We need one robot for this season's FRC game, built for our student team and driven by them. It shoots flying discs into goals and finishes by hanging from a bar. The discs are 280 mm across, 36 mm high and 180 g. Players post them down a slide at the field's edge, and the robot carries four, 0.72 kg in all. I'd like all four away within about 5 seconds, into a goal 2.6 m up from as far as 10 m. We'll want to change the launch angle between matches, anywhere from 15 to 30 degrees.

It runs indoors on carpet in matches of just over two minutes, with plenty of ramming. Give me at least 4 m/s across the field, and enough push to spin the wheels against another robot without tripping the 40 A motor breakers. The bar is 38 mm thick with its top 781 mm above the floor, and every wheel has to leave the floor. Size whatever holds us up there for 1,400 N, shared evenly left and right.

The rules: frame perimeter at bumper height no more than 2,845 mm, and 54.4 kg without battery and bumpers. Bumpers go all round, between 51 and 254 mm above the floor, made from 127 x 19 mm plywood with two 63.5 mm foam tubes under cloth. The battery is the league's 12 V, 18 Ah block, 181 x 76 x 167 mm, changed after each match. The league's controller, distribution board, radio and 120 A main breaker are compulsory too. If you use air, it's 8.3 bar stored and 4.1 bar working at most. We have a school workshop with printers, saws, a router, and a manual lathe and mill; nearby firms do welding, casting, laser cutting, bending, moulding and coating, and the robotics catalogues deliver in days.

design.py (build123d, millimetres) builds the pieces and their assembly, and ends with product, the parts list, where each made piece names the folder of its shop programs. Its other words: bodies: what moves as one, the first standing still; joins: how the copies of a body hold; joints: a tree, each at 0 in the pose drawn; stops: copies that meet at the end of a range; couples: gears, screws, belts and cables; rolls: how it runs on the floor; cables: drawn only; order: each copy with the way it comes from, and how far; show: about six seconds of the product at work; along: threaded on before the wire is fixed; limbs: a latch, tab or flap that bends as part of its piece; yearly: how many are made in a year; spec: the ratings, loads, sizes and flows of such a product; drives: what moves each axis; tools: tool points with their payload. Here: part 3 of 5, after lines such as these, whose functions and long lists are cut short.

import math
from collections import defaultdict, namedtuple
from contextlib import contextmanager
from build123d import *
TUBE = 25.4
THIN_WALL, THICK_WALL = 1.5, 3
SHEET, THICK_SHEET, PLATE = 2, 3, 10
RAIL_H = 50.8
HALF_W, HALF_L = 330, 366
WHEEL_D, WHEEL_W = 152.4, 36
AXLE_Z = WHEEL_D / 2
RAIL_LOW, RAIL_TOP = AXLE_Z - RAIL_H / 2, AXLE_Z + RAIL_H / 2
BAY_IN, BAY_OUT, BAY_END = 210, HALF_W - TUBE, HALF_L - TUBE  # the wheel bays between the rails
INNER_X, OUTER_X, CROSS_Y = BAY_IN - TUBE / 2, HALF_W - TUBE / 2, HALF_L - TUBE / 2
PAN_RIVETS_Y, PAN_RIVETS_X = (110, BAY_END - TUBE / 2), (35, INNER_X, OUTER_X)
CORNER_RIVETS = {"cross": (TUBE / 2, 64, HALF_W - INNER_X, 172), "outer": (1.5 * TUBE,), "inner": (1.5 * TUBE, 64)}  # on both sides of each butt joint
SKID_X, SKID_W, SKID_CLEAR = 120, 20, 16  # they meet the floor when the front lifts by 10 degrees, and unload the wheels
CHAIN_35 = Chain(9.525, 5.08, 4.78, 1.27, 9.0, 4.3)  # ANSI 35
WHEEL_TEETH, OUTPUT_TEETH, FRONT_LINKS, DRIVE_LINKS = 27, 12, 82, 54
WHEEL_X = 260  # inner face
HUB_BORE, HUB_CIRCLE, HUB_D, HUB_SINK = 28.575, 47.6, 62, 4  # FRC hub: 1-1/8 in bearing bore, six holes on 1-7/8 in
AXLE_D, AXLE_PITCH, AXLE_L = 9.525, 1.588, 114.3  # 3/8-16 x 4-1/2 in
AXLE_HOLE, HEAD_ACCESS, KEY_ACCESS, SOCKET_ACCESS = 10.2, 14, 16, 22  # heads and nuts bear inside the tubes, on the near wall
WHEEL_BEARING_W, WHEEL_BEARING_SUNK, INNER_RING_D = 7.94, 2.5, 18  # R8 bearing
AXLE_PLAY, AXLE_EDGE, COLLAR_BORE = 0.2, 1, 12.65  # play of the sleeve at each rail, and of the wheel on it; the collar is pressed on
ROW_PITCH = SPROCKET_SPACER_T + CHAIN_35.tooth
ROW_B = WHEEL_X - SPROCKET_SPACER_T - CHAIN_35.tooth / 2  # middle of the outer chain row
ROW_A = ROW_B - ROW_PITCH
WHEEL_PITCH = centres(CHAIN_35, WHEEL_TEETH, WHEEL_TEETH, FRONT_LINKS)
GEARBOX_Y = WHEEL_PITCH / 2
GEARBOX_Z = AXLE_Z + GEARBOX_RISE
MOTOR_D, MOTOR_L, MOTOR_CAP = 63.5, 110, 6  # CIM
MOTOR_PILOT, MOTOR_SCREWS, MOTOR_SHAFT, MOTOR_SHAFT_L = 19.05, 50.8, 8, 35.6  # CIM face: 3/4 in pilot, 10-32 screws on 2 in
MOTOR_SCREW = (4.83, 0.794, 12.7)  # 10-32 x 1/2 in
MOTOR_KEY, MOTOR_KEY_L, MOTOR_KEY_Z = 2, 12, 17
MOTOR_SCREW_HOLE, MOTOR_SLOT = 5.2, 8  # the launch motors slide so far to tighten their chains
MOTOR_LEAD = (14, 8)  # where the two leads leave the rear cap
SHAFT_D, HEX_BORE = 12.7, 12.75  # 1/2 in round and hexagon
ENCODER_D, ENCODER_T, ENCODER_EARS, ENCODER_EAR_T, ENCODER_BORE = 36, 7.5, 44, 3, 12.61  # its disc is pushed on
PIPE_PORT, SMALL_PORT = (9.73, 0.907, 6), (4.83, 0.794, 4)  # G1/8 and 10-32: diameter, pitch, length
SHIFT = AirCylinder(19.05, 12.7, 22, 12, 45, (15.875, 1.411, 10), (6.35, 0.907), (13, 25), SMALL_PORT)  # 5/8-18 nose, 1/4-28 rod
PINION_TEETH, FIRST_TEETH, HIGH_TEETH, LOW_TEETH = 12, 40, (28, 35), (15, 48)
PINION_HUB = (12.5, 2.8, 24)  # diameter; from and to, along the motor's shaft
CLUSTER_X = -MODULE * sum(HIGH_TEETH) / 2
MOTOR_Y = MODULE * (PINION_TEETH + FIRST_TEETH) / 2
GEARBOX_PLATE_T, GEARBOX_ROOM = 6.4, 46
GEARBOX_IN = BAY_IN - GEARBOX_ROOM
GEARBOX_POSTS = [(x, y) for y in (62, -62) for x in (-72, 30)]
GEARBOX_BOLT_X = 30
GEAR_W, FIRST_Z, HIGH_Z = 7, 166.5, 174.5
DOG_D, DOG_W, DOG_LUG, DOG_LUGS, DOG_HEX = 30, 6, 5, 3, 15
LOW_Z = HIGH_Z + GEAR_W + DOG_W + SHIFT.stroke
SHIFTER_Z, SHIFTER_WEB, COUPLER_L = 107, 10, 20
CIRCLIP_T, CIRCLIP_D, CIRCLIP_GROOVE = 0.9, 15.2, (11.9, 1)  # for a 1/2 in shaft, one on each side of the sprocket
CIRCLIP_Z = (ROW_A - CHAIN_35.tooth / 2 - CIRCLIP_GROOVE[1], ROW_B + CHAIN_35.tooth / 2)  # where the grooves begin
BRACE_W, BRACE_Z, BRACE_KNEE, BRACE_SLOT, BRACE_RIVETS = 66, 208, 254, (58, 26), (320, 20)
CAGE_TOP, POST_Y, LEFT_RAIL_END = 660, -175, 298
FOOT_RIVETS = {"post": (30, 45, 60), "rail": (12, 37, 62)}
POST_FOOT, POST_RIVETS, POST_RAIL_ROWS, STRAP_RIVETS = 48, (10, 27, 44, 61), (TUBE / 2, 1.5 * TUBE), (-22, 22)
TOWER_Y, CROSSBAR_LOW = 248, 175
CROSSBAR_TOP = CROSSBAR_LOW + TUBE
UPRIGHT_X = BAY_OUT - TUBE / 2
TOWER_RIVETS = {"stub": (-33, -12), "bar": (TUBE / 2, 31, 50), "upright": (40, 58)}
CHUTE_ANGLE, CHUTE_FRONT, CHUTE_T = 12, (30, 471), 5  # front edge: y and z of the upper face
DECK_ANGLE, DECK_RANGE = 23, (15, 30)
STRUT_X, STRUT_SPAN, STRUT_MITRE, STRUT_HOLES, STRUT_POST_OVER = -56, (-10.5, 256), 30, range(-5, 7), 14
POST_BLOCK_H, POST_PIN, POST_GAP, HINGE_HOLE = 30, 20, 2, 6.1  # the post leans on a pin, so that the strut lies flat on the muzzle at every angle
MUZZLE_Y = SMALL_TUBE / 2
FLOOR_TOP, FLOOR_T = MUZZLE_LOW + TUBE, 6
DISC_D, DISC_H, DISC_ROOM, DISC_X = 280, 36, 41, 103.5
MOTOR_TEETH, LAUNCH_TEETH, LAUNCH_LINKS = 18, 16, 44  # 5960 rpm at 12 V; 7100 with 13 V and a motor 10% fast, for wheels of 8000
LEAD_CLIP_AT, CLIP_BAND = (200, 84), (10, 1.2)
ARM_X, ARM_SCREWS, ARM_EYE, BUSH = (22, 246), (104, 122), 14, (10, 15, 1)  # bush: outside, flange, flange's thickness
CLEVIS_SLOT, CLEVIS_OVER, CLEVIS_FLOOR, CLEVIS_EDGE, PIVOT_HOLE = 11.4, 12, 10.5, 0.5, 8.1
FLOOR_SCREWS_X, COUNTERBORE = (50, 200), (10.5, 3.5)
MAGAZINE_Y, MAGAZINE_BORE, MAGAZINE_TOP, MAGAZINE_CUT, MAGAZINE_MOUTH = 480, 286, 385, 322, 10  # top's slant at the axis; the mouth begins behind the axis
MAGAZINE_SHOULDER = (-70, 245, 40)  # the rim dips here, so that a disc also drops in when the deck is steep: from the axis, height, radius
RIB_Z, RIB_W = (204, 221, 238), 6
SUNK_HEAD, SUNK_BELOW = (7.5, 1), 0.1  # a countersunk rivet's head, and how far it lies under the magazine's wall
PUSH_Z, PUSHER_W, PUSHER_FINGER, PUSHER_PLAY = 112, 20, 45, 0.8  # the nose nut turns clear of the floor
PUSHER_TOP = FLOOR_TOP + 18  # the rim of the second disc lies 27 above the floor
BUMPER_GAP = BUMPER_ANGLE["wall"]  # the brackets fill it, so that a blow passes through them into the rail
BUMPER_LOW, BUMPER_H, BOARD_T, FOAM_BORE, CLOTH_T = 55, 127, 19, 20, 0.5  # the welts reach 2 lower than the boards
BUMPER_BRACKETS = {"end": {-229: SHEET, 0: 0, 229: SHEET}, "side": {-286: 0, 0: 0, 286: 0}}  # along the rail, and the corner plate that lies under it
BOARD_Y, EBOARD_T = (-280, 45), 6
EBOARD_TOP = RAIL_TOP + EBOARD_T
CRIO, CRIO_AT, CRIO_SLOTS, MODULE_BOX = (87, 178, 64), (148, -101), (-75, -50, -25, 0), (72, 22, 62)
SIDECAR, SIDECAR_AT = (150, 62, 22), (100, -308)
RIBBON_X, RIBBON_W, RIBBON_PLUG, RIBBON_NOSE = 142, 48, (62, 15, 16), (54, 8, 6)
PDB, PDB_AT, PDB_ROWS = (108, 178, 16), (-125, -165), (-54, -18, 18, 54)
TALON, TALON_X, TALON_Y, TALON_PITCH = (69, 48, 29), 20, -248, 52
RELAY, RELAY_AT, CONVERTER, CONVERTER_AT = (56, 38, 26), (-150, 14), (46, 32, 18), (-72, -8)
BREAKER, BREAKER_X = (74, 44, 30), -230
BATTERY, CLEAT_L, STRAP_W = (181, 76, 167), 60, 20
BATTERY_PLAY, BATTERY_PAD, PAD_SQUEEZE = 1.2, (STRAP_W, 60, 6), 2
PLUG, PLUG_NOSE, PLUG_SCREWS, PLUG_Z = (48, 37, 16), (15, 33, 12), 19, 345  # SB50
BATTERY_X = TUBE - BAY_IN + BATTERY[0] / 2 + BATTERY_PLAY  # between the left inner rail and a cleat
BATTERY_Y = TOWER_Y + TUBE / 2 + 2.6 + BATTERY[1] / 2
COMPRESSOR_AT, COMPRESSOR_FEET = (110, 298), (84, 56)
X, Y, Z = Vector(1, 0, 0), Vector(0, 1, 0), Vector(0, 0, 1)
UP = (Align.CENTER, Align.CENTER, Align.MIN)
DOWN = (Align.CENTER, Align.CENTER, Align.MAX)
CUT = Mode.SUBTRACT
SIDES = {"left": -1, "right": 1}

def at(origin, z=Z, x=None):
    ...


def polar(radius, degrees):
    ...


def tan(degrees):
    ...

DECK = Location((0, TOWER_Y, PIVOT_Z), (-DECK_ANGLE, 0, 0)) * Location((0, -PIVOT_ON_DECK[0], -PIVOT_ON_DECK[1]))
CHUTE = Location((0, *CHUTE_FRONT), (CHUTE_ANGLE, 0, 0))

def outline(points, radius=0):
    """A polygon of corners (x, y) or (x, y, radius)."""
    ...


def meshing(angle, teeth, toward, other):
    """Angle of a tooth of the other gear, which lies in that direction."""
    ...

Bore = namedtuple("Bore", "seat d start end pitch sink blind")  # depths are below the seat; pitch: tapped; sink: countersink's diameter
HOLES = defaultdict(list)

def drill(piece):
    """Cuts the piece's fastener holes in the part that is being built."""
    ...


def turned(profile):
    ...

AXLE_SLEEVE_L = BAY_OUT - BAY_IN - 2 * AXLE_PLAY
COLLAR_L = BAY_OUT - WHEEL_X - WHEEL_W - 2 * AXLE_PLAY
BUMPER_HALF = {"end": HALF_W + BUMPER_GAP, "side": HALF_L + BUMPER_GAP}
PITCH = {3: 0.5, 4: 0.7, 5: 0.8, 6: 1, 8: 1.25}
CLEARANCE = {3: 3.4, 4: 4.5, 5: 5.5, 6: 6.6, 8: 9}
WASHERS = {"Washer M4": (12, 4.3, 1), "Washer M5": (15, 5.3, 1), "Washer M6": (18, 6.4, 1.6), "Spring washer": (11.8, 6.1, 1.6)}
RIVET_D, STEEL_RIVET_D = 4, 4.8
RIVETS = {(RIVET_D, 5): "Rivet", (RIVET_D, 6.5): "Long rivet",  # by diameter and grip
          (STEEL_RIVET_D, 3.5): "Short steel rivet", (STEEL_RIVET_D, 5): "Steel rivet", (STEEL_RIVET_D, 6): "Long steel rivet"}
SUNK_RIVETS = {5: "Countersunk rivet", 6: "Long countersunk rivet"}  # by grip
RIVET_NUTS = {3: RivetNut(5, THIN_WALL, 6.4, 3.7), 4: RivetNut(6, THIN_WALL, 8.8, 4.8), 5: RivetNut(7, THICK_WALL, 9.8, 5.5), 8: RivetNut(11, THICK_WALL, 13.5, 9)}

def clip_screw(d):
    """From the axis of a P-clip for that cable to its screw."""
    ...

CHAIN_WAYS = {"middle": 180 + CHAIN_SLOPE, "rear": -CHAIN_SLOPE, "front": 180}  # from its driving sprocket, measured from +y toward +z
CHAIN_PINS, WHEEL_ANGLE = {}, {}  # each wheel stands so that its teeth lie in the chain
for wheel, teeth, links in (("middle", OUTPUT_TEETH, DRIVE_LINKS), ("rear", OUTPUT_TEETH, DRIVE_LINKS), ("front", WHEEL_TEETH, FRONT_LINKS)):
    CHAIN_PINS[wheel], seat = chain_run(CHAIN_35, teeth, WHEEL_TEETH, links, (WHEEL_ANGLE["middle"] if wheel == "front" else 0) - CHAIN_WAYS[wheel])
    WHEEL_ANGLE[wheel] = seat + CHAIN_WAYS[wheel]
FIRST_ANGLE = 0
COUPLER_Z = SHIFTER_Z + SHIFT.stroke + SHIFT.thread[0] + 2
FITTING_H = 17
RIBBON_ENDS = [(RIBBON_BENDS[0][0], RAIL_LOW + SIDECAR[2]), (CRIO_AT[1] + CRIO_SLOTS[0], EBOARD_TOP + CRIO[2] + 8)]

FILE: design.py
def make_magazine():  # a moulded pail, which is bought and then cut down with a jigsaw; its slight taper is left out
    radius = MAGAZINE_BORE / 2
    sector = lambda *angles: outline([(0, 0), *(polar(2 * radius, a) for a in angles)])
    mouth, gate = (math.degrees(math.asin(half / radius)) for half in (MAGAZINE_MOUTH, PUSHER_W / 2 + 3))
    with BuildPart() as pail:
        with BuildSketch(Plane.XZ):
            with Locations((radius, 0)):
                Rectangle(SHEET, MAGAZINE_TOP - FLOOR_TOP, align=Align.MIN)
            with Locations(*((radius, z - FLOOR_TOP) for z in RIB_Z)):
                Rectangle(2 * SHEET, RIB_W, align=Align.MIN)
        revolve(axis=Axis.Z)
        split(bisect_by=Plane(Location((0, 0, MAGAZINE_CUT - FLOOR_TOP), (DECK_ANGLE + CHUTE_ANGLE, 0, 0))), keep=Keep.BOTTOM)
        ahead, height, curve = MAGAZINE_SHOULDER
        lip = radius + SHEET
        dip = [(-lip, MAGAZINE_CUT - lip * tan(DECK_ANGLE + CHUTE_ANGLE) - FLOOR_TOP), (ahead, height - FLOOR_TOP, curve), (0, MAGAZINE_CUT - FLOOR_TOP), (-lip, MAGAZINE_TOP)]
        extrude(Plane.YZ * outline(dip), amount=2 * radius, both=True, mode=CUT)
        extrude(sector(mouth, -45, -135, 180 - mouth), amount=DISC_ROOM, mode=CUT)  # the lowest disc leaves here
        extrude(sector(90 - gate, 90 + gate), amount=PUSHER_TOP + 3 - FLOOR_TOP, mode=CUT)  # for the pusher
        with Locations(*(bore.seat * Pos(0, 0, -SUNK_BELOW) for bore in HOLES["Magazine"])):  # countersinks of 120 degrees, so that no head meets a disc
            Cone(RIVET_D / 2, SUNK_HEAD[0] / 2, SUNK_HEAD[1], align=DOWN, mode=CUT)
            Cylinder(SUNK_HEAD[0] / 2, 1, align=UP, mode=CUT)
        drill("Magazine")
    return pail.part


def make_disc():
    r = DISC_D / 2
    return turned([(r - 7, 0), (r, 0), (r, DISC_H - 8, 18), (r - 45, DISC_H, 60), (0, DISC_H), (0, DISC_H - 2), (r - 45, DISC_H - 2, 58), (r - 7, DISC_H - 9.5, 8)])


# ================================================================ build sequence: where each copy sits, on which body, and how it goes in
# Nuts have nylon inserts. Screws in tapped metal have a nylon locking patch, since liquid locker crazes polycarbonate; they are listed plain
PLACES, PLACE_OF, BODY_OF = defaultdict(list), {}, {}
FASTENERS, THREADS = {}, defaultdict(list)
ORDER, JOINS, JOINTS, COUPLES, DRIVES, PORTS = [], [], [], [], [], {}
BENCH = [ORDER]
WORLD = Location()
DECK_Y, DECK_Z, CHUTE_Z = DECK.y_axis.direction, DECK.z_axis.direction, CHUTE.z_axis.direction
SCREW_KINDS = {"cap": ("Cap screw", "ISO4762"), "button": ("Button screw", "ISO7380"), "countersunk": ("Countersunk screw", "ISO10642"),
        "hex": ("Hex bolt", "ISO4017"), "set": ("Set screw", "ISO4026")}


def numbers(vector):
    return [round(v, 4) for v in vector]


def outward(place):
    return place.z_axis.direction


def piece_of(copy):
    return copy.rpartition("-")[0]


def spots(place, points, z=0, way=Z):
    """Seats on a face of something, from (x, y) at height z or from (x, y, z)."""
    return [place * at((*p, z)[:3], way) for p in map(tuple, points)]


def lay(piece, place, body="frame"):
    PLACES[piece].append(place)
    copy = f"{piece}-{len(PLACES[piece])}"
    PLACE_OF[copy], BODY_OF[copy] = place, body
    return copy


def step(copies, way, travel=60):
    BENCH[-1].append({"put": list(copies), "from": numbers(way), "travel": travel} if BENCH[-1] else {"put": list(copies)})
    return copies


def put(piece, place, way=Z, body="frame", travel=60):
    return step([lay(piece, place, body)], way, travel)[0]


def wind(piece, place, body="frame", how="wound"):
    BENCH[-1].append({"put": [copy := lay(piece, place, body)], "in_place": how})
    return copy


def steer(copies, *moves):
    """A step whose way out has several straight moves."""
    BENCH[-1].append({"put": list(copies), "path": [numbers(move) for move in moves]})


@contextmanager
def aside(name, way, travel, lift=0):
    """What is put inside this block is built on the bench, and then goes in as one."""
    BENCH.append([])
    yield
    steps = BENCH.pop()
    BENCH[-1].append({"group": name, "steps": steps})
    if lift:
        steer(["@" + name], Z * lift, way * travel)
    else:
        step(["@" + name], way, travel)


def hole(copies, seats, d, end, start=-0.5, pitch=0, sink=0, blind=False, thread_end=None):
    for copy in copies:
        for seat in seats:
            local = PLACE_OF[copy].inverse() * seat
            HOLES[piece_of(copy)].append(Bore(local, d, start, end, pitch, sink, blind))
            thread = {"male": False, "d": d, "pitch": pitch, "from": numbers((local * Pos(0, 0, -max(start, 0))).position),
                    "to": numbers((local * Pos(0, 0, -(thread_end or end))).position)}
            if pitch and thread not in THREADS[piece_of(copy)]:
                THREADS[piece_of(copy)].append(thread)


def fit(piece, seats, body, travel):
    return step([lay(piece, seat, body) for seat in seats], outward(seats[0]), travel)


def rivets(seats, grip, *through, d=RIVET_D):
    hole(through, seats, round(d + 0.1, 1), grip + 0.5)
    JOINS.extend([rivet, copy, "stake"] for rivet in fit(RIVETS[d, grip], seats, BODY_OF[through[0]], grip + 2 * d) for copy in through)  # riveted: the mandrel upsets the tail


def steel_rivets(seats, grip, *through):
    rivets(seats, grip, *through, d=STEEL_RIVET_D)


def flush_rivet(seat, grip, *through):
    """A countersunk rivet from inside the magazine."""
    hole(through, [seat], round(RIVET_D + 0.1, 1), grip + 0.5)
    rivet, = fit(SUNK_RIVETS[grip], [seat], "deck", grip + 2 * RIVET_D)
    JOINS.extend([rivet, copy, "stake"] for copy in through)


def boots(piece, seats, unit):
    JOINS.extend([boot, unit, "press"] for boot in fit(piece, seats, "frame", 15))  # threaded on its lead, and pushed over the terminal


def rivet_nuts(d, seats, tube):
    size = RIVET_NUTS[d]
    hole([tube], seats, size.hole, size.wall + 0.5, 0, sink=size.hole + 0.9)
    fit(f"Rivet nut M{d}", seats, BODY_OF[tube], size.behind + 4)


def locknuts(d, seats, grip, body, travel):
    FASTENERS[f"Locknut M{d}"] = f"ISO10511 M{d}"
    return fit(f"Locknut M{d}", [seat * Location((0, 0, -grip), (180, 0, 0)) for seat in seats], body, travel)


def screws(kind, d, length, seats, grip, through, into=None, tapped=None, washer=None, body=None, travel=None, nut_travel=None, nuts=True):
    """Screws through a stack of that grip: into a copy, which is tapped blind or right through so much metal, or else into nuts."""
    name, standard = SCREW_KINDS[kind]
    piece, body, lift = f"{name} M{d}x{length}", body or BODY_OF[(through or [into])[0]], WASHERS[washer][2] if washer else 0
    FASTENERS[piece] = f"{standard} M{d}x{length}"
    hole(through, seats, CLEARANCE[d], grip + 0.5, start=0 if kind == "countersunk" else -0.5, sink=2.24 * d * (kind == "countersunk"))
    if into:
        hole([into], seats, d, grip + tapped + 0.5 if tapped else length - lift + 1.5 * PITCH[d], grip - 0.5, PITCH[d], blind=not tapped,
                thread_end=tapped and grip + tapped)
    if washer:
        fit(washer, seats, body, 10)
    copies = fit(piece, [seat * Pos(0, 0, lift) for seat in seats], body, travel or length + 5)
    if nuts and not into:
        locknuts(d, seats, grip, body, nut_travel or length - grip + 1)
    return copies


def inside_screw(block, tube, depth, *below, tapped=None):
    """Holds a block on a tube. The screw's head bears inside the near wall, and goes in through the far one."""
    seat = PLACE_OF[block] * at((0, 0, -THICK_WALL), -Z)
    hole([tube, *below], [seat], HEAD_ACCESS, -1, -depth - SHEET)
    screws("cap", 8, 12, [seat], THICK_WALL, [tube], block, tapped, travel=depth + 12)


def sunk_screws(points, floor, into):
    """Button heads in counterbores, under the face that the disc slides on."""
    d, depth = COUNTERBORE
    hole([floor], spots(DECK, points, FLOOR_TOP), d, depth)
    screws("button", 5, 12, spots(DECK, points, FLOOR_TOP - depth), FLOOR_T - depth, [floor], into)


def set_screw(hub, seat, length):
    """A set screw whose tip bears on the shaft in a hub."""
    FASTENERS[f"Set screw M4x{length}"] = f"ISO4026 M4x{length}"
    hole([hub], [seat], 4, length + 0.6, -3, PITCH[4], thread_end=length)
    fit(f"Set screw M4x{length}", [seat], BODY_OF[hub], length + 6)


def tapping_screws(seats, grip, through, into, d=3.5, length=9.5, blind=False):
    FASTENERS[f"Tapping screw {d}x{length}"] = f"TAPPING {d}x{length}"
    hole([through], seats, round(d + 0.4, 1), grip + 0.5)
    hole([into], seats, round(0.78 * d, 1), length + 0.5, grip - 0.5, blind=blind)
    fit(f"Tapping screw {d}x{length}", seats, BODY_OF[into], length + 3)


def gusset(piece, origin, along, up, out, *rows, thickness=SHEET):
    """A flat plate on a face, riveted by rows of (tube, its wall, points)."""
    normal = along.cross(up)
    plate = put(piece, at(Vector(origin) + out * thickness * (normal.dot(out) < 0), normal, along), out, travel=10)
    for tube, wall, points in rows:
        steel_rivets([at(Vector(origin) + along * a + up * b + out * thickness, out) for a, b, *_ in map(tuple, points)], thickness + wall, plate, tube)
    return plate


def foot_gusset(origin, along, out, rail, post):
    gusset("Foot gusset", origin, along, Z, out, (rail, THICK_WALL, [(a, -TUBE / 2) for a in FOOT_RIVETS["rail"]]),
            (post, THICK_WALL, [(TUBE / 2, b) for b in FOOT_RIVETS["post"]]))


def bumper_back(kind, out):
    """The middle of a bumper board's back: x outward, y up, z along."""
    return at(out * BUMPER_HALF["side" if kind == "end" else "end"] + Z * (BUMPER_LOW + BUMPER_H / 2), out.cross(Z), out)


def bumper_seat(kind, out, along, over=0):
    """A bracket's screw, so far over the rail."""
    return bumper_back(kind, out) * at((-BUMPER_GAP - TUBE / 2, RAIL_TOP + over - BUMPER_LOW - BUMPER_H / 2, along), Y)


def joint(name, kind, on, place, axis=None, **more):
    JOINTS.append({"name": name, "type": kind, "on": on, "moves": name, "at": numbers(place.position), "axis": numbers(axis or outward(place)), **more})


def port(name, place, point, way=Z, poles=3, body="frame"):
    """Where a cable or tube ends. The two poles of a pair lie so far to each side of the point."""
    PORTS[name] = (body, place * at(point, way, Y if abs(way.X) else X), poles)


def pipe_fitting(name, copy, seat, piece="Air fitting", size=PIPE_PORT):
    """Screws a fitting, valve or gauge into a port."""
    hole([copy], [seat], size[0], size[2] + 1, -0.5, size[1])
    port(name, seat, (0, 0, FITTING_H), body=BODY_OF[copy])
    return fit(piece, [seat], BODY_OF[copy], size[2] + 3)[0]


def cylinder(name, kind, size, place, body, rod_body):
    """An air cylinder with its rod out, and its two fittings."""
    pair = step([lay(f"{kind} cylinder", place, body), lay(f"{kind} rod", place * Pos(0, 0, size.stroke), rod_body)], -outward(place), size.stroke + size.thread[1] + 2)
    for end, z in (("nose", -size.cap_l / 2), ("tail", size.cap_l / 2 - size.stroke - size.dead)):
        pipe_fitting(f"{name} {end}", pair[0], place * at((size.cap / 2, 0, z), X, Y), "Air fitting" if size.port == PIPE_PORT else "Cylinder fitting", size.port)
    return pair


def cable_clip(d, seat):
    """A P-clip on a screw's seat; its cable runs along the seat's y. Gives the clip and the middle of its eye."""
    place = seat * Pos(-clip_screw(d), 0, 0)
    return put(f"Cable clip {d}", place, outward(seat), "deck", 15), place * Pos(0, 0, d / 2 + CLIP_BAND[1])


def motor(name, place, angle, body):
    """A motor with its key; the armature is a body of its own."""
    turn = place * Rot(0, 0, angle)
    parts = step([lay("Motor can", place, body), lay("Motor front cap", place, body), lay("Motor rear cap", place * Pos(0, 0, -MOTOR_L), body),
            lay("Motor armature", turn, name)], -outward(place), MOTOR_SHAFT_L + 3)
    put("Motor key", turn * Pos(MOTOR_SHAFT / 2, 0, MOTOR_KEY_Z), turn.x_axis.direction, name, 4)
    port(name, place, (MOTOR_LEAD[0], 0, -MOTOR_L - 2), -Z, MOTOR_LEAD[1], body)
    return parts, turn


def motor_screws(piece, place, plate, grip):
    seats = spots(place, [(MOTOR_SCREWS / 2, 0), (-MOTOR_SCREWS / 2, 0)], grip)
    hole([plate], seats, MOTOR_SCREW_HOLE, grip + 0.5)
    fit(piece, seats, BODY_OF[plate], MOTOR_SCREW[2] + 2)


def encoder(name, place, plate, thickness, shaft):
    case, disc = step([lay("Encoder", place, BODY_OF[plate]), lay("Encoder disc", place, BODY_OF[shaft])], outward(place), 36)
    JOINS.append([disc, shaft, "press"])
    screws("button", 3, 6, spots(place, [(ENCODER_EARS / 2, 0), (-ENCODER_EARS / 2, 0)], ENCODER_EAR_T), ENCODER_EAR_T, [case], plate, thickness)
    port(name, place * Location((0, ENCODER_D / 2 + 4, ENCODER_T / 2), (0, 90, 0)), (0, 0, 0), Y, 2, BODY_OF[plate])


def bearing(kind, place, outer_body, inner_body):
    return [lay(f"{kind} bearing outer", place, outer_body), lay(f"{kind} bearing inner", place, inner_body)]


# ---------------------------------------------------------------- 1. base frame
pan = put("Belly pan", at((0, 0, RAIL_LOW - SHEET)))
cross_rail = {way: put(piece, at((-HALF_W, way * CROSS_Y, AXLE_Z), X, Y)) for way, piece in ((-1, "Front rail"), (1, "Rear rail"))}
inner_rail = {s: put(f"{side.capitalize()} inner rail", at((s * INNER_X, -BAY_END, AXLE_Z), Y, -X)) for side, s in SIDES.items()}
outer_rail, posts = {}, {}

for side, s in SIDES.items():
    with aside(f"{side} rail and post", Z, 60):  # on the bench the riveter reaches both faces
        outer_rail[s] = put(f"{side.capitalize()} outer rail", at((s * OUTER_X, -BAY_END, AXLE_Z), Y, -X))
        posts[s] = put("Front post", at((s * OUTER_X, POST_Y + TUBE / 2, RAIL_TOP)))
        gusset("Post gusset", (s * HALF_W, POST_Y + TUBE, RAIL_TOP), -Y, Z, X * s,
               (outer_rail[s], THICK_WALL, [(a, -b) for a in FOOT_RIVETS["rail"][::2] for b in POST_RAIL_ROWS]), (posts[s], THICK_WALL, [(TUBE / 2, b) for b in POST_RIVETS]))
        gusset("Post strap", (s * BAY_OUT, POST_Y + TUBE / 2, RAIL_TOP), Y, Z, X * -s,
               (outer_rail[s], THICK_WALL, [(a, -b) for a in STRAP_RIVETS for b in POST_RAIL_ROWS]), (posts[s], THICK_WALL, [(0, b) for b in POST_RIVETS]),
               thickness=THICK_SHEET)
for s in SIDES.values():
    for rail, x in ((inner_rail[s], INNER_X), (outer_rail[s], OUTER_X)):
        steel_rivets(spots(WORLD, [(s * x, way * y) for y in PAN_RIVETS_Y for way in (1, -1)], RAIL_LOW - SHEET, -Z), SHEET + THICK_WALL, pan, rail)
    steel_rivets(spots(WORLD, [(way * x, s * CROSS_Y) for x in PAN_RIVETS_X for way in (1, -1)], RAIL_LOW - SHEET, -Z), SHEET + THICK_WALL, pan, cross_rail[s])
BUMPERS = {"front": ("end", -Y, cross_rail[-1]), "rear": ("end", Y, cross_rail[1]), "left": ("side", -X, outer_rail[-1]), "right": ("side", X, outer_rail[1])}
for kind, out, rail in BUMPERS.values():
    rivet_nuts(8, [bumper_seat(kind, out, along) for along in BUMPER_BRACKETS[kind]], rail)
for s in SIDES.values():
    for way in (-1, 1):
        plate = gusset("Corner plate", (s * HALF_W, way * HALF_L, RAIL_TOP), X * -s, Y * -way, Z,
               (cross_rail[way], THICK_WALL, [(a, TUBE / 2) for a in CORNER_RIVETS["cross"]]),
               (outer_rail[s], THICK_WALL, [(TUBE / 2, b) for b in CORNER_RIVETS["outer"]]),
               (inner_rail[s], THICK_WALL, [(HALF_W - INNER_X, b) for b in CORNER_RIVETS["inner"]]))
        hole([plate], [at((s * max(BUMPER_BRACKETS["end"]), way * CROSS_Y, RAIL_TOP + SHEET))], CLEARANCE[8], SHEET + 0.5)
    skid = put("Skid", at((s * SKID_X - SKID_W / 2, CROSS_Y, RAIL_LOW - SHEET), X, Y), -Z, travel=10)
    seat = at((s * SKID_X, CROSS_Y, RAIL_LOW + THICK_WALL))
    hole([cross_rail[1]], [seat], HEAD_ACCESS, -1, -RAIL_H)
    screws("cap", 8, 25, [seat], THICK_WALL + SHEET, [cross_rail[1], pan], skid, travel=RAIL_H + 25)

# ---------------------------------------------------------------- 2. gearboxes: the same unit, turned half round for the left side
CIM_TORQUE = {"40 A": 0.7, "100 A": 1.8}  # N m; battery and leads hold a stalled motor to about 100 A
CIM_RPM = 5300
LOW_RATIO = FIRST_TEETH / PINION_TEETH * LOW_TEETH[1] / LOW_TEETH[0] * WHEEL_TEETH / OUTPUT_TEETH  # 24 to 1; 9.4 to 1 in high gear
LAUNCH_RATIO = LAUNCH_TEETH / MOTOR_TEETH
output_sprocket, output_plate = {}, {}
for side, s in SIDES.items():
    box = at((0, GEARBOX_Y, GEARBOX_Z), X * s, Y * s)
    inside, face, out = box * Pos(0, 0, GEARBOX_IN), box * Pos(0, 0, BAY_IN + GEARBOX_PLATE_T), X * s
    shaft, cluster, shift = f"{side} output", f"{side} cluster", f"{side} shifter"
    with aside(f"{side} gearbox", Z, 200):
        unit = [motor_plate := lay("Gearbox motor plate", inside), plate := lay("Gearbox output plate", box * Pos(0, 0, BAY_IN))]
        unit += [lay("Gearbox spacer", inside * Pos(x, y)) for x, y in GEARBOX_POSTS]
        unit += [output := lay("Output shaft", inside, shaft), gears := lay("Cluster gear", inside * Pos(CLUSTER_X, 0), cluster)]
        unit += [high := lay("High gear", box * Pos(0, 0, HIGH_Z), f"{side} high gear"), low := lay("Low gear", box * Pos(0, 0, LOW_Z), f"{side} low gear")]
        unit += [dog := lay("Dog", box * Pos(0, 0, LOW_Z - DOG_W / 2), f"{side} dog"), coupler := lay("Shift coupler", box * Pos(0, 0, COUPLER_Z), shift)]
        for x, turning in ((0, shaft), (CLUSTER_X, cluster)):
            unit += bearing("Gearbox", inside * Pos(x, 0), "frame", turning) + bearing("Gearbox", inside * Location((x, 0, GEARBOX_ROOM), (180, 0, 0)),
                    "frame", turning)
        step(unit, Z)
        post_grip = GEARBOX_PLATE_T + GEARBOX_ROOM
        screws("button", 5, 60, spots(face, GEARBOX_POSTS[2:]), post_grip, [plate], motor_plate, GEARBOX_PLATE_T)
        for level, way in (("upper", 1), ("lower", -1)):
            name, seat = f"{side} {level} motor", inside * Pos(CLUSTER_X, way * MOTOR_Y, -GEARBOX_PLATE_T)
            with aside(name, -out, MOTOR_SHAFT_L + 3):
                parts, turn = motor(name, seat, meshing(FIRST_ANGLE, FIRST_TEETH, 90 * way, PINION_TEETH), "frame")
                pinion = put("Pinion", turn, out, name, MOTOR_SHAFT_L)
                JOINS.append([put("Push-on ring", turn * Pos(0, 0, PINION_HUB[2]), out, name, 15), parts[3], "press"])
            motor_screws("Motor screw", seat, motor_plate, GEARBOX_PLATE_T)
            joint(name, "hinge", "frame", seat, X)
            COUPLES.append({"follows": name, "drive": cluster, "ratio": -FIRST_TEETH / PINION_TEETH, "between": [pinion, gears]})
        hole([motor_plate], [box * Location((0, 0, SHIFTER_Z), (180, 0, 0))], SHIFT.nose[0], SHIFT.nose[2] + 0.5, -0.5, SHIFT.nose[1], thread_end=SHIFTER_WEB)
        shifter = cylinder(f"{side} shift", "Shift", SHIFT, box * Pos(0, 0, SHIFTER_Z), "frame", shift)
        encoder(f"{side} encoder", face * Rot(0, 0, 45 * s), plate, GEARBOX_PLATE_T, output)  # its leads leave forward and up, away from the chains
        rows = box * Pos(0, 0, (ROW_A + ROW_B) / 2)
        circlips = [box * Location((0, 0, z), (0, 0, 90)) for z in (CIRCLIP_Z[0] + CIRCLIP_GROOVE[1] - CIRCLIP_T, CIRCLIP_Z[1])]
        wind("Circlip", circlips[0], shaft, "opened")
        put("Output key", rows * Pos(SHAFT_D / 2, 0), Y * s, shaft, 5)
        output_sprocket[s] = put("Output sprocket", rows, out, shaft, 25)
        set_screw(output_sprocket[s], rows * at((0, SHAFT_D / 2 + 5, 0), Y), 5)
        wind("Circlip", circlips[1], shaft, "opened")
    feet = [(x, AXLE_Z - GEARBOX_Z) for x in (GEARBOX_BOLT_X, -GEARBOX_BOLT_X)]
    hole([inner_rail[s]], spots(box, feet, BAY_IN - TUBE, -Z), KEY_ACCESS, THICK_WALL + 0.5)
    screws("button", 6, 20, spots(face, feet), GEARBOX_PLATE_T + THICK_WALL, [plate, inner_rail[s]], nut_travel=185)
    output_plate[s] = (plate, motor_plate, face)
    for name, place in ((shaft, inside), (cluster, inside * Pos(CLUSTER_X, 0)), (f"{side} high gear", box * Pos(0, 0, HIGH_Z)),
            (f"{side} low gear", box * Pos(0, 0, LOW_Z))):
        joint(name, "hinge", "frame", place, X)
    joint(shift, "slide", "frame", box * Pos(0, 0, SHIFTER_Z), -out, range=[0, SHIFT.stroke])
    joint(f"{side} dog", "slide", shaft, PLACE_OF[dog], -out, range=[0, SHIFT.stroke])
    COUPLES += [{"follows": f"{side} dog", "drive": shift, "ratio": 1, "between": [dog, coupler], "unit": True},
                {"follows": f"{side} low gear", "drive": shaft, "ratio": 1, "between": [low, dog], "unit": True},  # in low gear; shifted, the dog takes the high gear instead
                {"follows": cluster, "drive": f"{side} low gear", "ratio": -LOW_TEETH[1] / LOW_TEETH[0], "between": [gears, low]},
                {"follows": f"{side} high gear", "drive": cluster, "ratio": -HIGH_TEETH[0] / HIGH_TEETH[1], "between": [high, gears]}]
    # Both motors drive a side and are in its ratings, which are those of low gear; "by" names the lower one
    DRIVES += [{"joint": f"{side} drive", "by": [parts[0], parts[3]], "rated": round(2 * 0.9 * CIM_TORQUE["40 A"] * LOW_RATIO),
            "peak": round(2 * 0.9 * CIM_TORQUE["100 A"] * LOW_RATIO), "speed": round(6 * CIM_RPM / LOW_RATIO)},
               {"joint": shift, "by": shifter, "rated": 100, "peak": 115, "speed": 100}]

# ---------------------------------------------------------------- 3. wheels, axles, chains, braces
ROLLING = []
for side, s in SIDES.items():
    out, sprockets = X * s, {}
    for wheel, y in (("front", -WHEEL_PITCH), ("middle", 0), ("rear", WHEEL_PITCH)):
        name = f"{side} drive" if wheel == "middle" else f"{side} {wheel} wheel"
        spin = polar(1, WHEEL_ANGLE[wheel])
        axle = at((0, y, AXLE_Z), out, (0, spin.X, spin.Y))
        hub_face = axle * Pos(0, 0, WHEEL_X)
        with aside(f"{side} {wheel} wheel set", Z, 140):
            hub, tyre = step([lay(piece, hub_face, name) for piece in (("Omni wheel", "Omni rollers") if wheel == "front" else ("Traction wheel", "Tread"))], Z)
            rings = step(bearing("Wheel", hub_face * Pos(0, 0, WHEEL_BEARING_SUNK), name, "frame"), -out, 15)
            rings += step(bearing("Wheel", hub_face * Pos(0, 0, WHEEL_W - WHEEL_BEARING_W), name, "frame"), out, 12)
            JOINS += [[ring, hub, "press"] for ring in rings[::2]]
            spacers = []
            for row in (ROW_B, ROW_A)[:1 + (wheel == "middle")]:
                spacers.append(put("Sprocket spacer", axle * Pos(0, 0, row + CHAIN_35.tooth / 2), -out, name, 6))
                sprockets[wheel, row] = put("Wheel sprocket", axle * Pos(0, 0, row), -out, name, 6)
            grip = WHEEL_W - HUB_SINK + len(spacers) * ROW_PITCH
            screws("cap", 5, 70 if wheel == "middle" else 55, spots(hub_face, [tuple(polar(HUB_CIRCLE / 2, a))[:2] for a in (0, 120, 240)], WHEEL_W - HUB_SINK),
                    grip, spacers)
            axle_sleeve = put("Axle sleeve", axle * Pos(0, 0, BAY_IN + AXLE_PLAY), -out, travel=AXLE_SLEEVE_L)
            JOINS.append([put("Outer axle spacer", hub_face * Pos(0, 0, WHEEL_W + AXLE_PLAY), out, travel=COLLAR_L + 2), axle_sleeve, "press"])
        head = axle * Pos(0, 0, BAY_OUT + THICK_WALL)
        hole([outer_rail[s]], [axle * Pos(0, 0, HALF_W)], KEY_ACCESS, THICK_WALL + 0.5)
        hole([inner_rail[s]], [axle * Location((0, 0, BAY_IN - TUBE), (180, 0, 0))], SOCKET_ACCESS, THICK_WALL + 0.5)
        hole([outer_rail[s], inner_rail[s]], [head], AXLE_HOLE, AXLE_L)
        fit("Axle bolt", [head], "frame", AXLE_L + TUBE)
        fit("Axle nut", [axle * Location((0, 0, BAY_IN - THICK_WALL), (180, 0, 0))], "frame", TUBE + 2)
        joint(name, "hinge", "frame", hub_face, X)
        ROLLING.append([name, tyre])
    for wheel, row, source, (y, z), driver in (("middle", ROW_A, output_sprocket[s], (GEARBOX_Y, GEARBOX_Z), None),
            ("rear", ROW_B, output_sprocket[s], (GEARBOX_Y, GEARBOX_Z), f"{side} output"), ("front", ROW_B, sprockets["middle", ROW_B], (0, AXLE_Z), f"{side} drive")):
        run = polar(1, CHAIN_WAYS[wheel])
        chain = wind(f"{wheel.capitalize()} chain", at((s * row, y, z), X, (0, run.X, run.Y)))
        COUPLES.append({"follows": f"{side} {wheel} wheel", "drive": driver, "between": [sprockets[wheel, row], source], "belt": chain} if driver else
                       {"follows": f"{side} output", "drive": f"{side} drive", "between": [source, sprockets[wheel, row]], "belt": chain})
    plate, motor_plate, face = output_plate[s]
    brace = put("Gearbox brace", face, out + Z, travel=30)
    screws("button", 5, 60, spots(face, GEARBOX_POSTS[:2], SHEET), SHEET + GEARBOX_PLATE_T + GEARBOX_ROOM, [brace, plate], motor_plate, GEARBOX_PLATE_T)
    rivets(spots(WORLD, [(s * BRACE_RIVETS[0], GEARBOX_Y + way * BRACE_RIVETS[1]) for way in (1, -1)], RAIL_TOP + SHEET), SHEET + THICK_WALL, brace, outer_rail[s])

# ---------------------------------------------------------------- 4. compressor, sidecar and the electronics board
compressor = put("Compressor", at((*COMPRESSOR_AT, RAIL_LOW)), travel=60)
screws("cap", 4, 12, spots(PLACE_OF[compressor], [(a * COMPRESSOR_FEET[0] / 2, b * COMPRESSOR_FEET[1] / 2) for a in (1, -1) for b in (1, -1)], 4), 4 + SHEET,
        [compressor, pan])
pipe_fitting("relief", compressor, PLACE_OF[compressor] * at((42, 0, 102)), "Relief valve")
pipe_fitting("compressor", compressor, PLACE_OF[compressor] * at((63, 0, 91), X))
sidecar = put("Sidecar", at((*SIDECAR_AT, RAIL_LOW)))
screws("cap", 4, 12, spots(PLACE_OF[sidecar], [(way * (SIDECAR[0] / 2 - 6), way * 18) for way in (1, -1)], 4), 4 + SHEET, [sidecar, pan])
battery = at((BATTERY_X, BATTERY_Y, RAIL_LOW))
for out, size in ((X, BATTERY[0]), (-Y, BATTERY[1])):
    cleat = put("Battery cleat", battery * at(out * (size / 2 + BATTERY_PLAY) - out.cross(Z) * (CLEAT_L / 2), out.cross(Z), out))
    rivets(spots(PLACE_OF[cleat], [(11, -SHEET, CLEAT_L * share) for share in (1 / 6, 5 / 6)], way=-Y), SHEET + THICK_WALL, pan, cleat)

board_screws = {s: [(s * INNER_X, y) for y in (BOARD_Y[0] + 15, BOARD_Y[1] - 15)] for s in SIDES.values()}
for s, points in board_screws.items():
    rivet_nuts(5, spots(WORLD, points, RAIL_TOP), inner_rail[s])
board = put("Electronics board", at((0, 0, RAIL_TOP)))
screws("button", 5, 16, spots(WORLD, sum(board_screws.values(), []), EBOARD_TOP), EBOARD_T, [board], nuts=False)


def on_board(piece, where, lugs, grip=3, length=9.5):
    copy = put(piece, at((*where, EBOARD_TOP)), travel=30)
    tapping_screws(spots(PLACE_OF[copy], lugs, grip), grip, copy, board, 2.9, length)
    return PLACE_OF[copy]


crio = on_board("Controller", CRIO_AT, [(0, way * (CRIO[1] / 2 + 8)) for way in (1, -1)])
# Modules, breakouts, breakers and plugs are pushed into sockets, whose contacts hold them
for k, y in enumerate(CRIO_SLOTS):  # digital, analogue, spare, solenoid
    module = put("I/O module" if k else "Digital module", crio * Pos(0, y, 8), travel=70)
    JOINS.append([module, "Controller-1", "press"])
    if k % 2:
        JOINS.append([put("Breakout", crio * Location((0, y, 14 + MODULE_BOX[2]), (0, 0, 180)), travel=15), module, "press"])
ribbon = put("Ribbon cable", at((RIBBON_X, *RIBBON_ENDS[0])), travel=30)
JOINS += [[ribbon, sidecar, "press"], [ribbon, "Digital module-1", "press"]]
pdb = on_board("Distribution board", PDB_AT, [(a * 46, b * (PDB[1] / 2 - 8)) for a in (1, -1) for b in (1, -1)], PDB[2], 22)
for copy in fit("Branch breaker", spots(pdb, [(s * 17, y) for y in PDB_ROWS for s in (1, -1)], PDB[2]), "frame", 15):
    JOINS.append([copy, "Distribution board-1", "press"])
boots("Stud boot", spots(pdb, [(13 * way, PDB[1] / 2 - 10) for way in (1, -1)], PDB[2]), "Distribution board-1")
talons = [on_board("Motor controller", (TALON_X, TALON_Y + k * TALON_PITCH), [(way * 29, way * 19) for way in (1, -1)]) for k in range(6)]
relay = on_board("Relay", RELAY_AT, [(way * (RELAY[0] / 2 + 6), 0) for way in (1, -1)])
converter = on_board("Converter", CONVERTER_AT, [(way * (CONVERTER[0] / 2 + 6), 0) for way in (1, -1)])

# ---------------------------------------------------------------- 5. rear tower and strut post
stubs = {s: put("Stub", at((s * OUTER_X, TOWER_Y, RAIL_TOP))) for s in SIDES.values()}
for s in SIDES.values():
    foot_gusset((s * HALF_W, TOWER_Y + TUBE / 2, RAIL_TOP), -Y, X * s, outer_rail[s], stubs[s])
with aside("crossbar", Z, 60):
    crossbar = put("Crossbar", at((-HALF_W, TOWER_Y, CROSSBAR_LOW + TUBE / 2), X, Y))
    clevises = [put("Clevis", at((x - BUSH[2] / 2, TOWER_Y, CROSSBAR_TOP))) for x in ARM_X]
    for clevis in clevises:
        inside_screw(clevis, crossbar, TUBE, tapped=CLEVIS_FLOOR)
    breaker = at((BREAKER_X, TOWER_Y, CROSSBAR_TOP))
    lugs = [(way * (BREAKER[0] / 2 - 7), 0) for way in (1, -1)]
    rivet_nuts(5, spots(breaker, lugs), crossbar)
    main_breaker, _ = step([lay("Main breaker", breaker), lay("Stop button", breaker * Pos(0, -12, BREAKER[2]))], Z)
    screws("cap", 5, 16, spots(breaker, lugs, 6), 6, [main_breaker], nuts=False)
    boots("Stud boot", spots(breaker, [(14 * way, 12) for way in (1, -1)], BREAKER[2]), main_breaker)
strap_feet = [at((BATTERY_X, TOWER_Y, CROSSBAR_TOP)), at((BATTERY_X, CROSS_Y, RAIL_TOP))]
for seat, tube in zip(strap_feet, (crossbar, cross_rail[1])):
    rivet_nuts(5, [seat], tube)
uprights = {s: put("Upright", at((s * UPRIGHT_X, TOWER_Y, CROSSBAR_TOP))) for s in SIDES.values()}
for s in SIDES.values():
    for face in (-1, 1):
        gusset("Tower gusset", (s * HALF_W, TOWER_Y + face * TUBE / 2, CROSSBAR_LOW), X * -s, Z, Y * face,
               (stubs[s], THICK_WALL, [(TUBE / 2, b) for b in TOWER_RIVETS["stub"]]),
               (crossbar, THICK_WALL, [(a, TUBE / 2) for a in TOWER_RIVETS["bar"]]),
               (uprights[s], THIN_WALL, [(1.5 * TUBE, b) for b in TOWER_RIVETS["upright"]]))
socket_place, lugs = at((TUBE / 2 - UPRIGHT_X, TOWER_Y, PLUG_Z), X, Y), [(0, way * PLUG_SCREWS / 2) for way in (1, -1)]
rivet_nuts(3, spots(socket_place, lugs), uprights[-1])
socket = put("Battery socket", socket_place, X, travel=20)
screws("cap", 3, 25, spots(socket_place, lugs, PLUG[2]), PLUG[2], [socket], nuts=False)


def hinge_bolt(z, body, *through):
    """Pins the strut post at that height. Gives the seat of the head."""
    seat = at((STRUT_X + TUBE / 2, DECK.position.Y, z), X)
    screws("button", 6, 35, [seat], TUBE, [], body=body)
    hole(through, [seat], HINGE_HOLE, TUBE + 0.5)
    return seat


post_block = put("Post block", at((STRUT_X, DECK.position.Y, RAIL_TOP)))
inside_screw(post_block, cross_rail[-1], RAIL_H, pan)
strut_post = put("Strut post", at((STRUT_X, -HALF_L, RAIL_TOP + POST_GAP)), body="post")
foot = hinge_bolt(RAIL_TOP + POST_PIN, "frame", strut_post, post_block)

# ---------------------------------------------------------------- 6. deck
MUZZLE_FACE = DECK * at((0, MUZZLE_Y, 0), -Y, X)  # x across, y up the muzzle
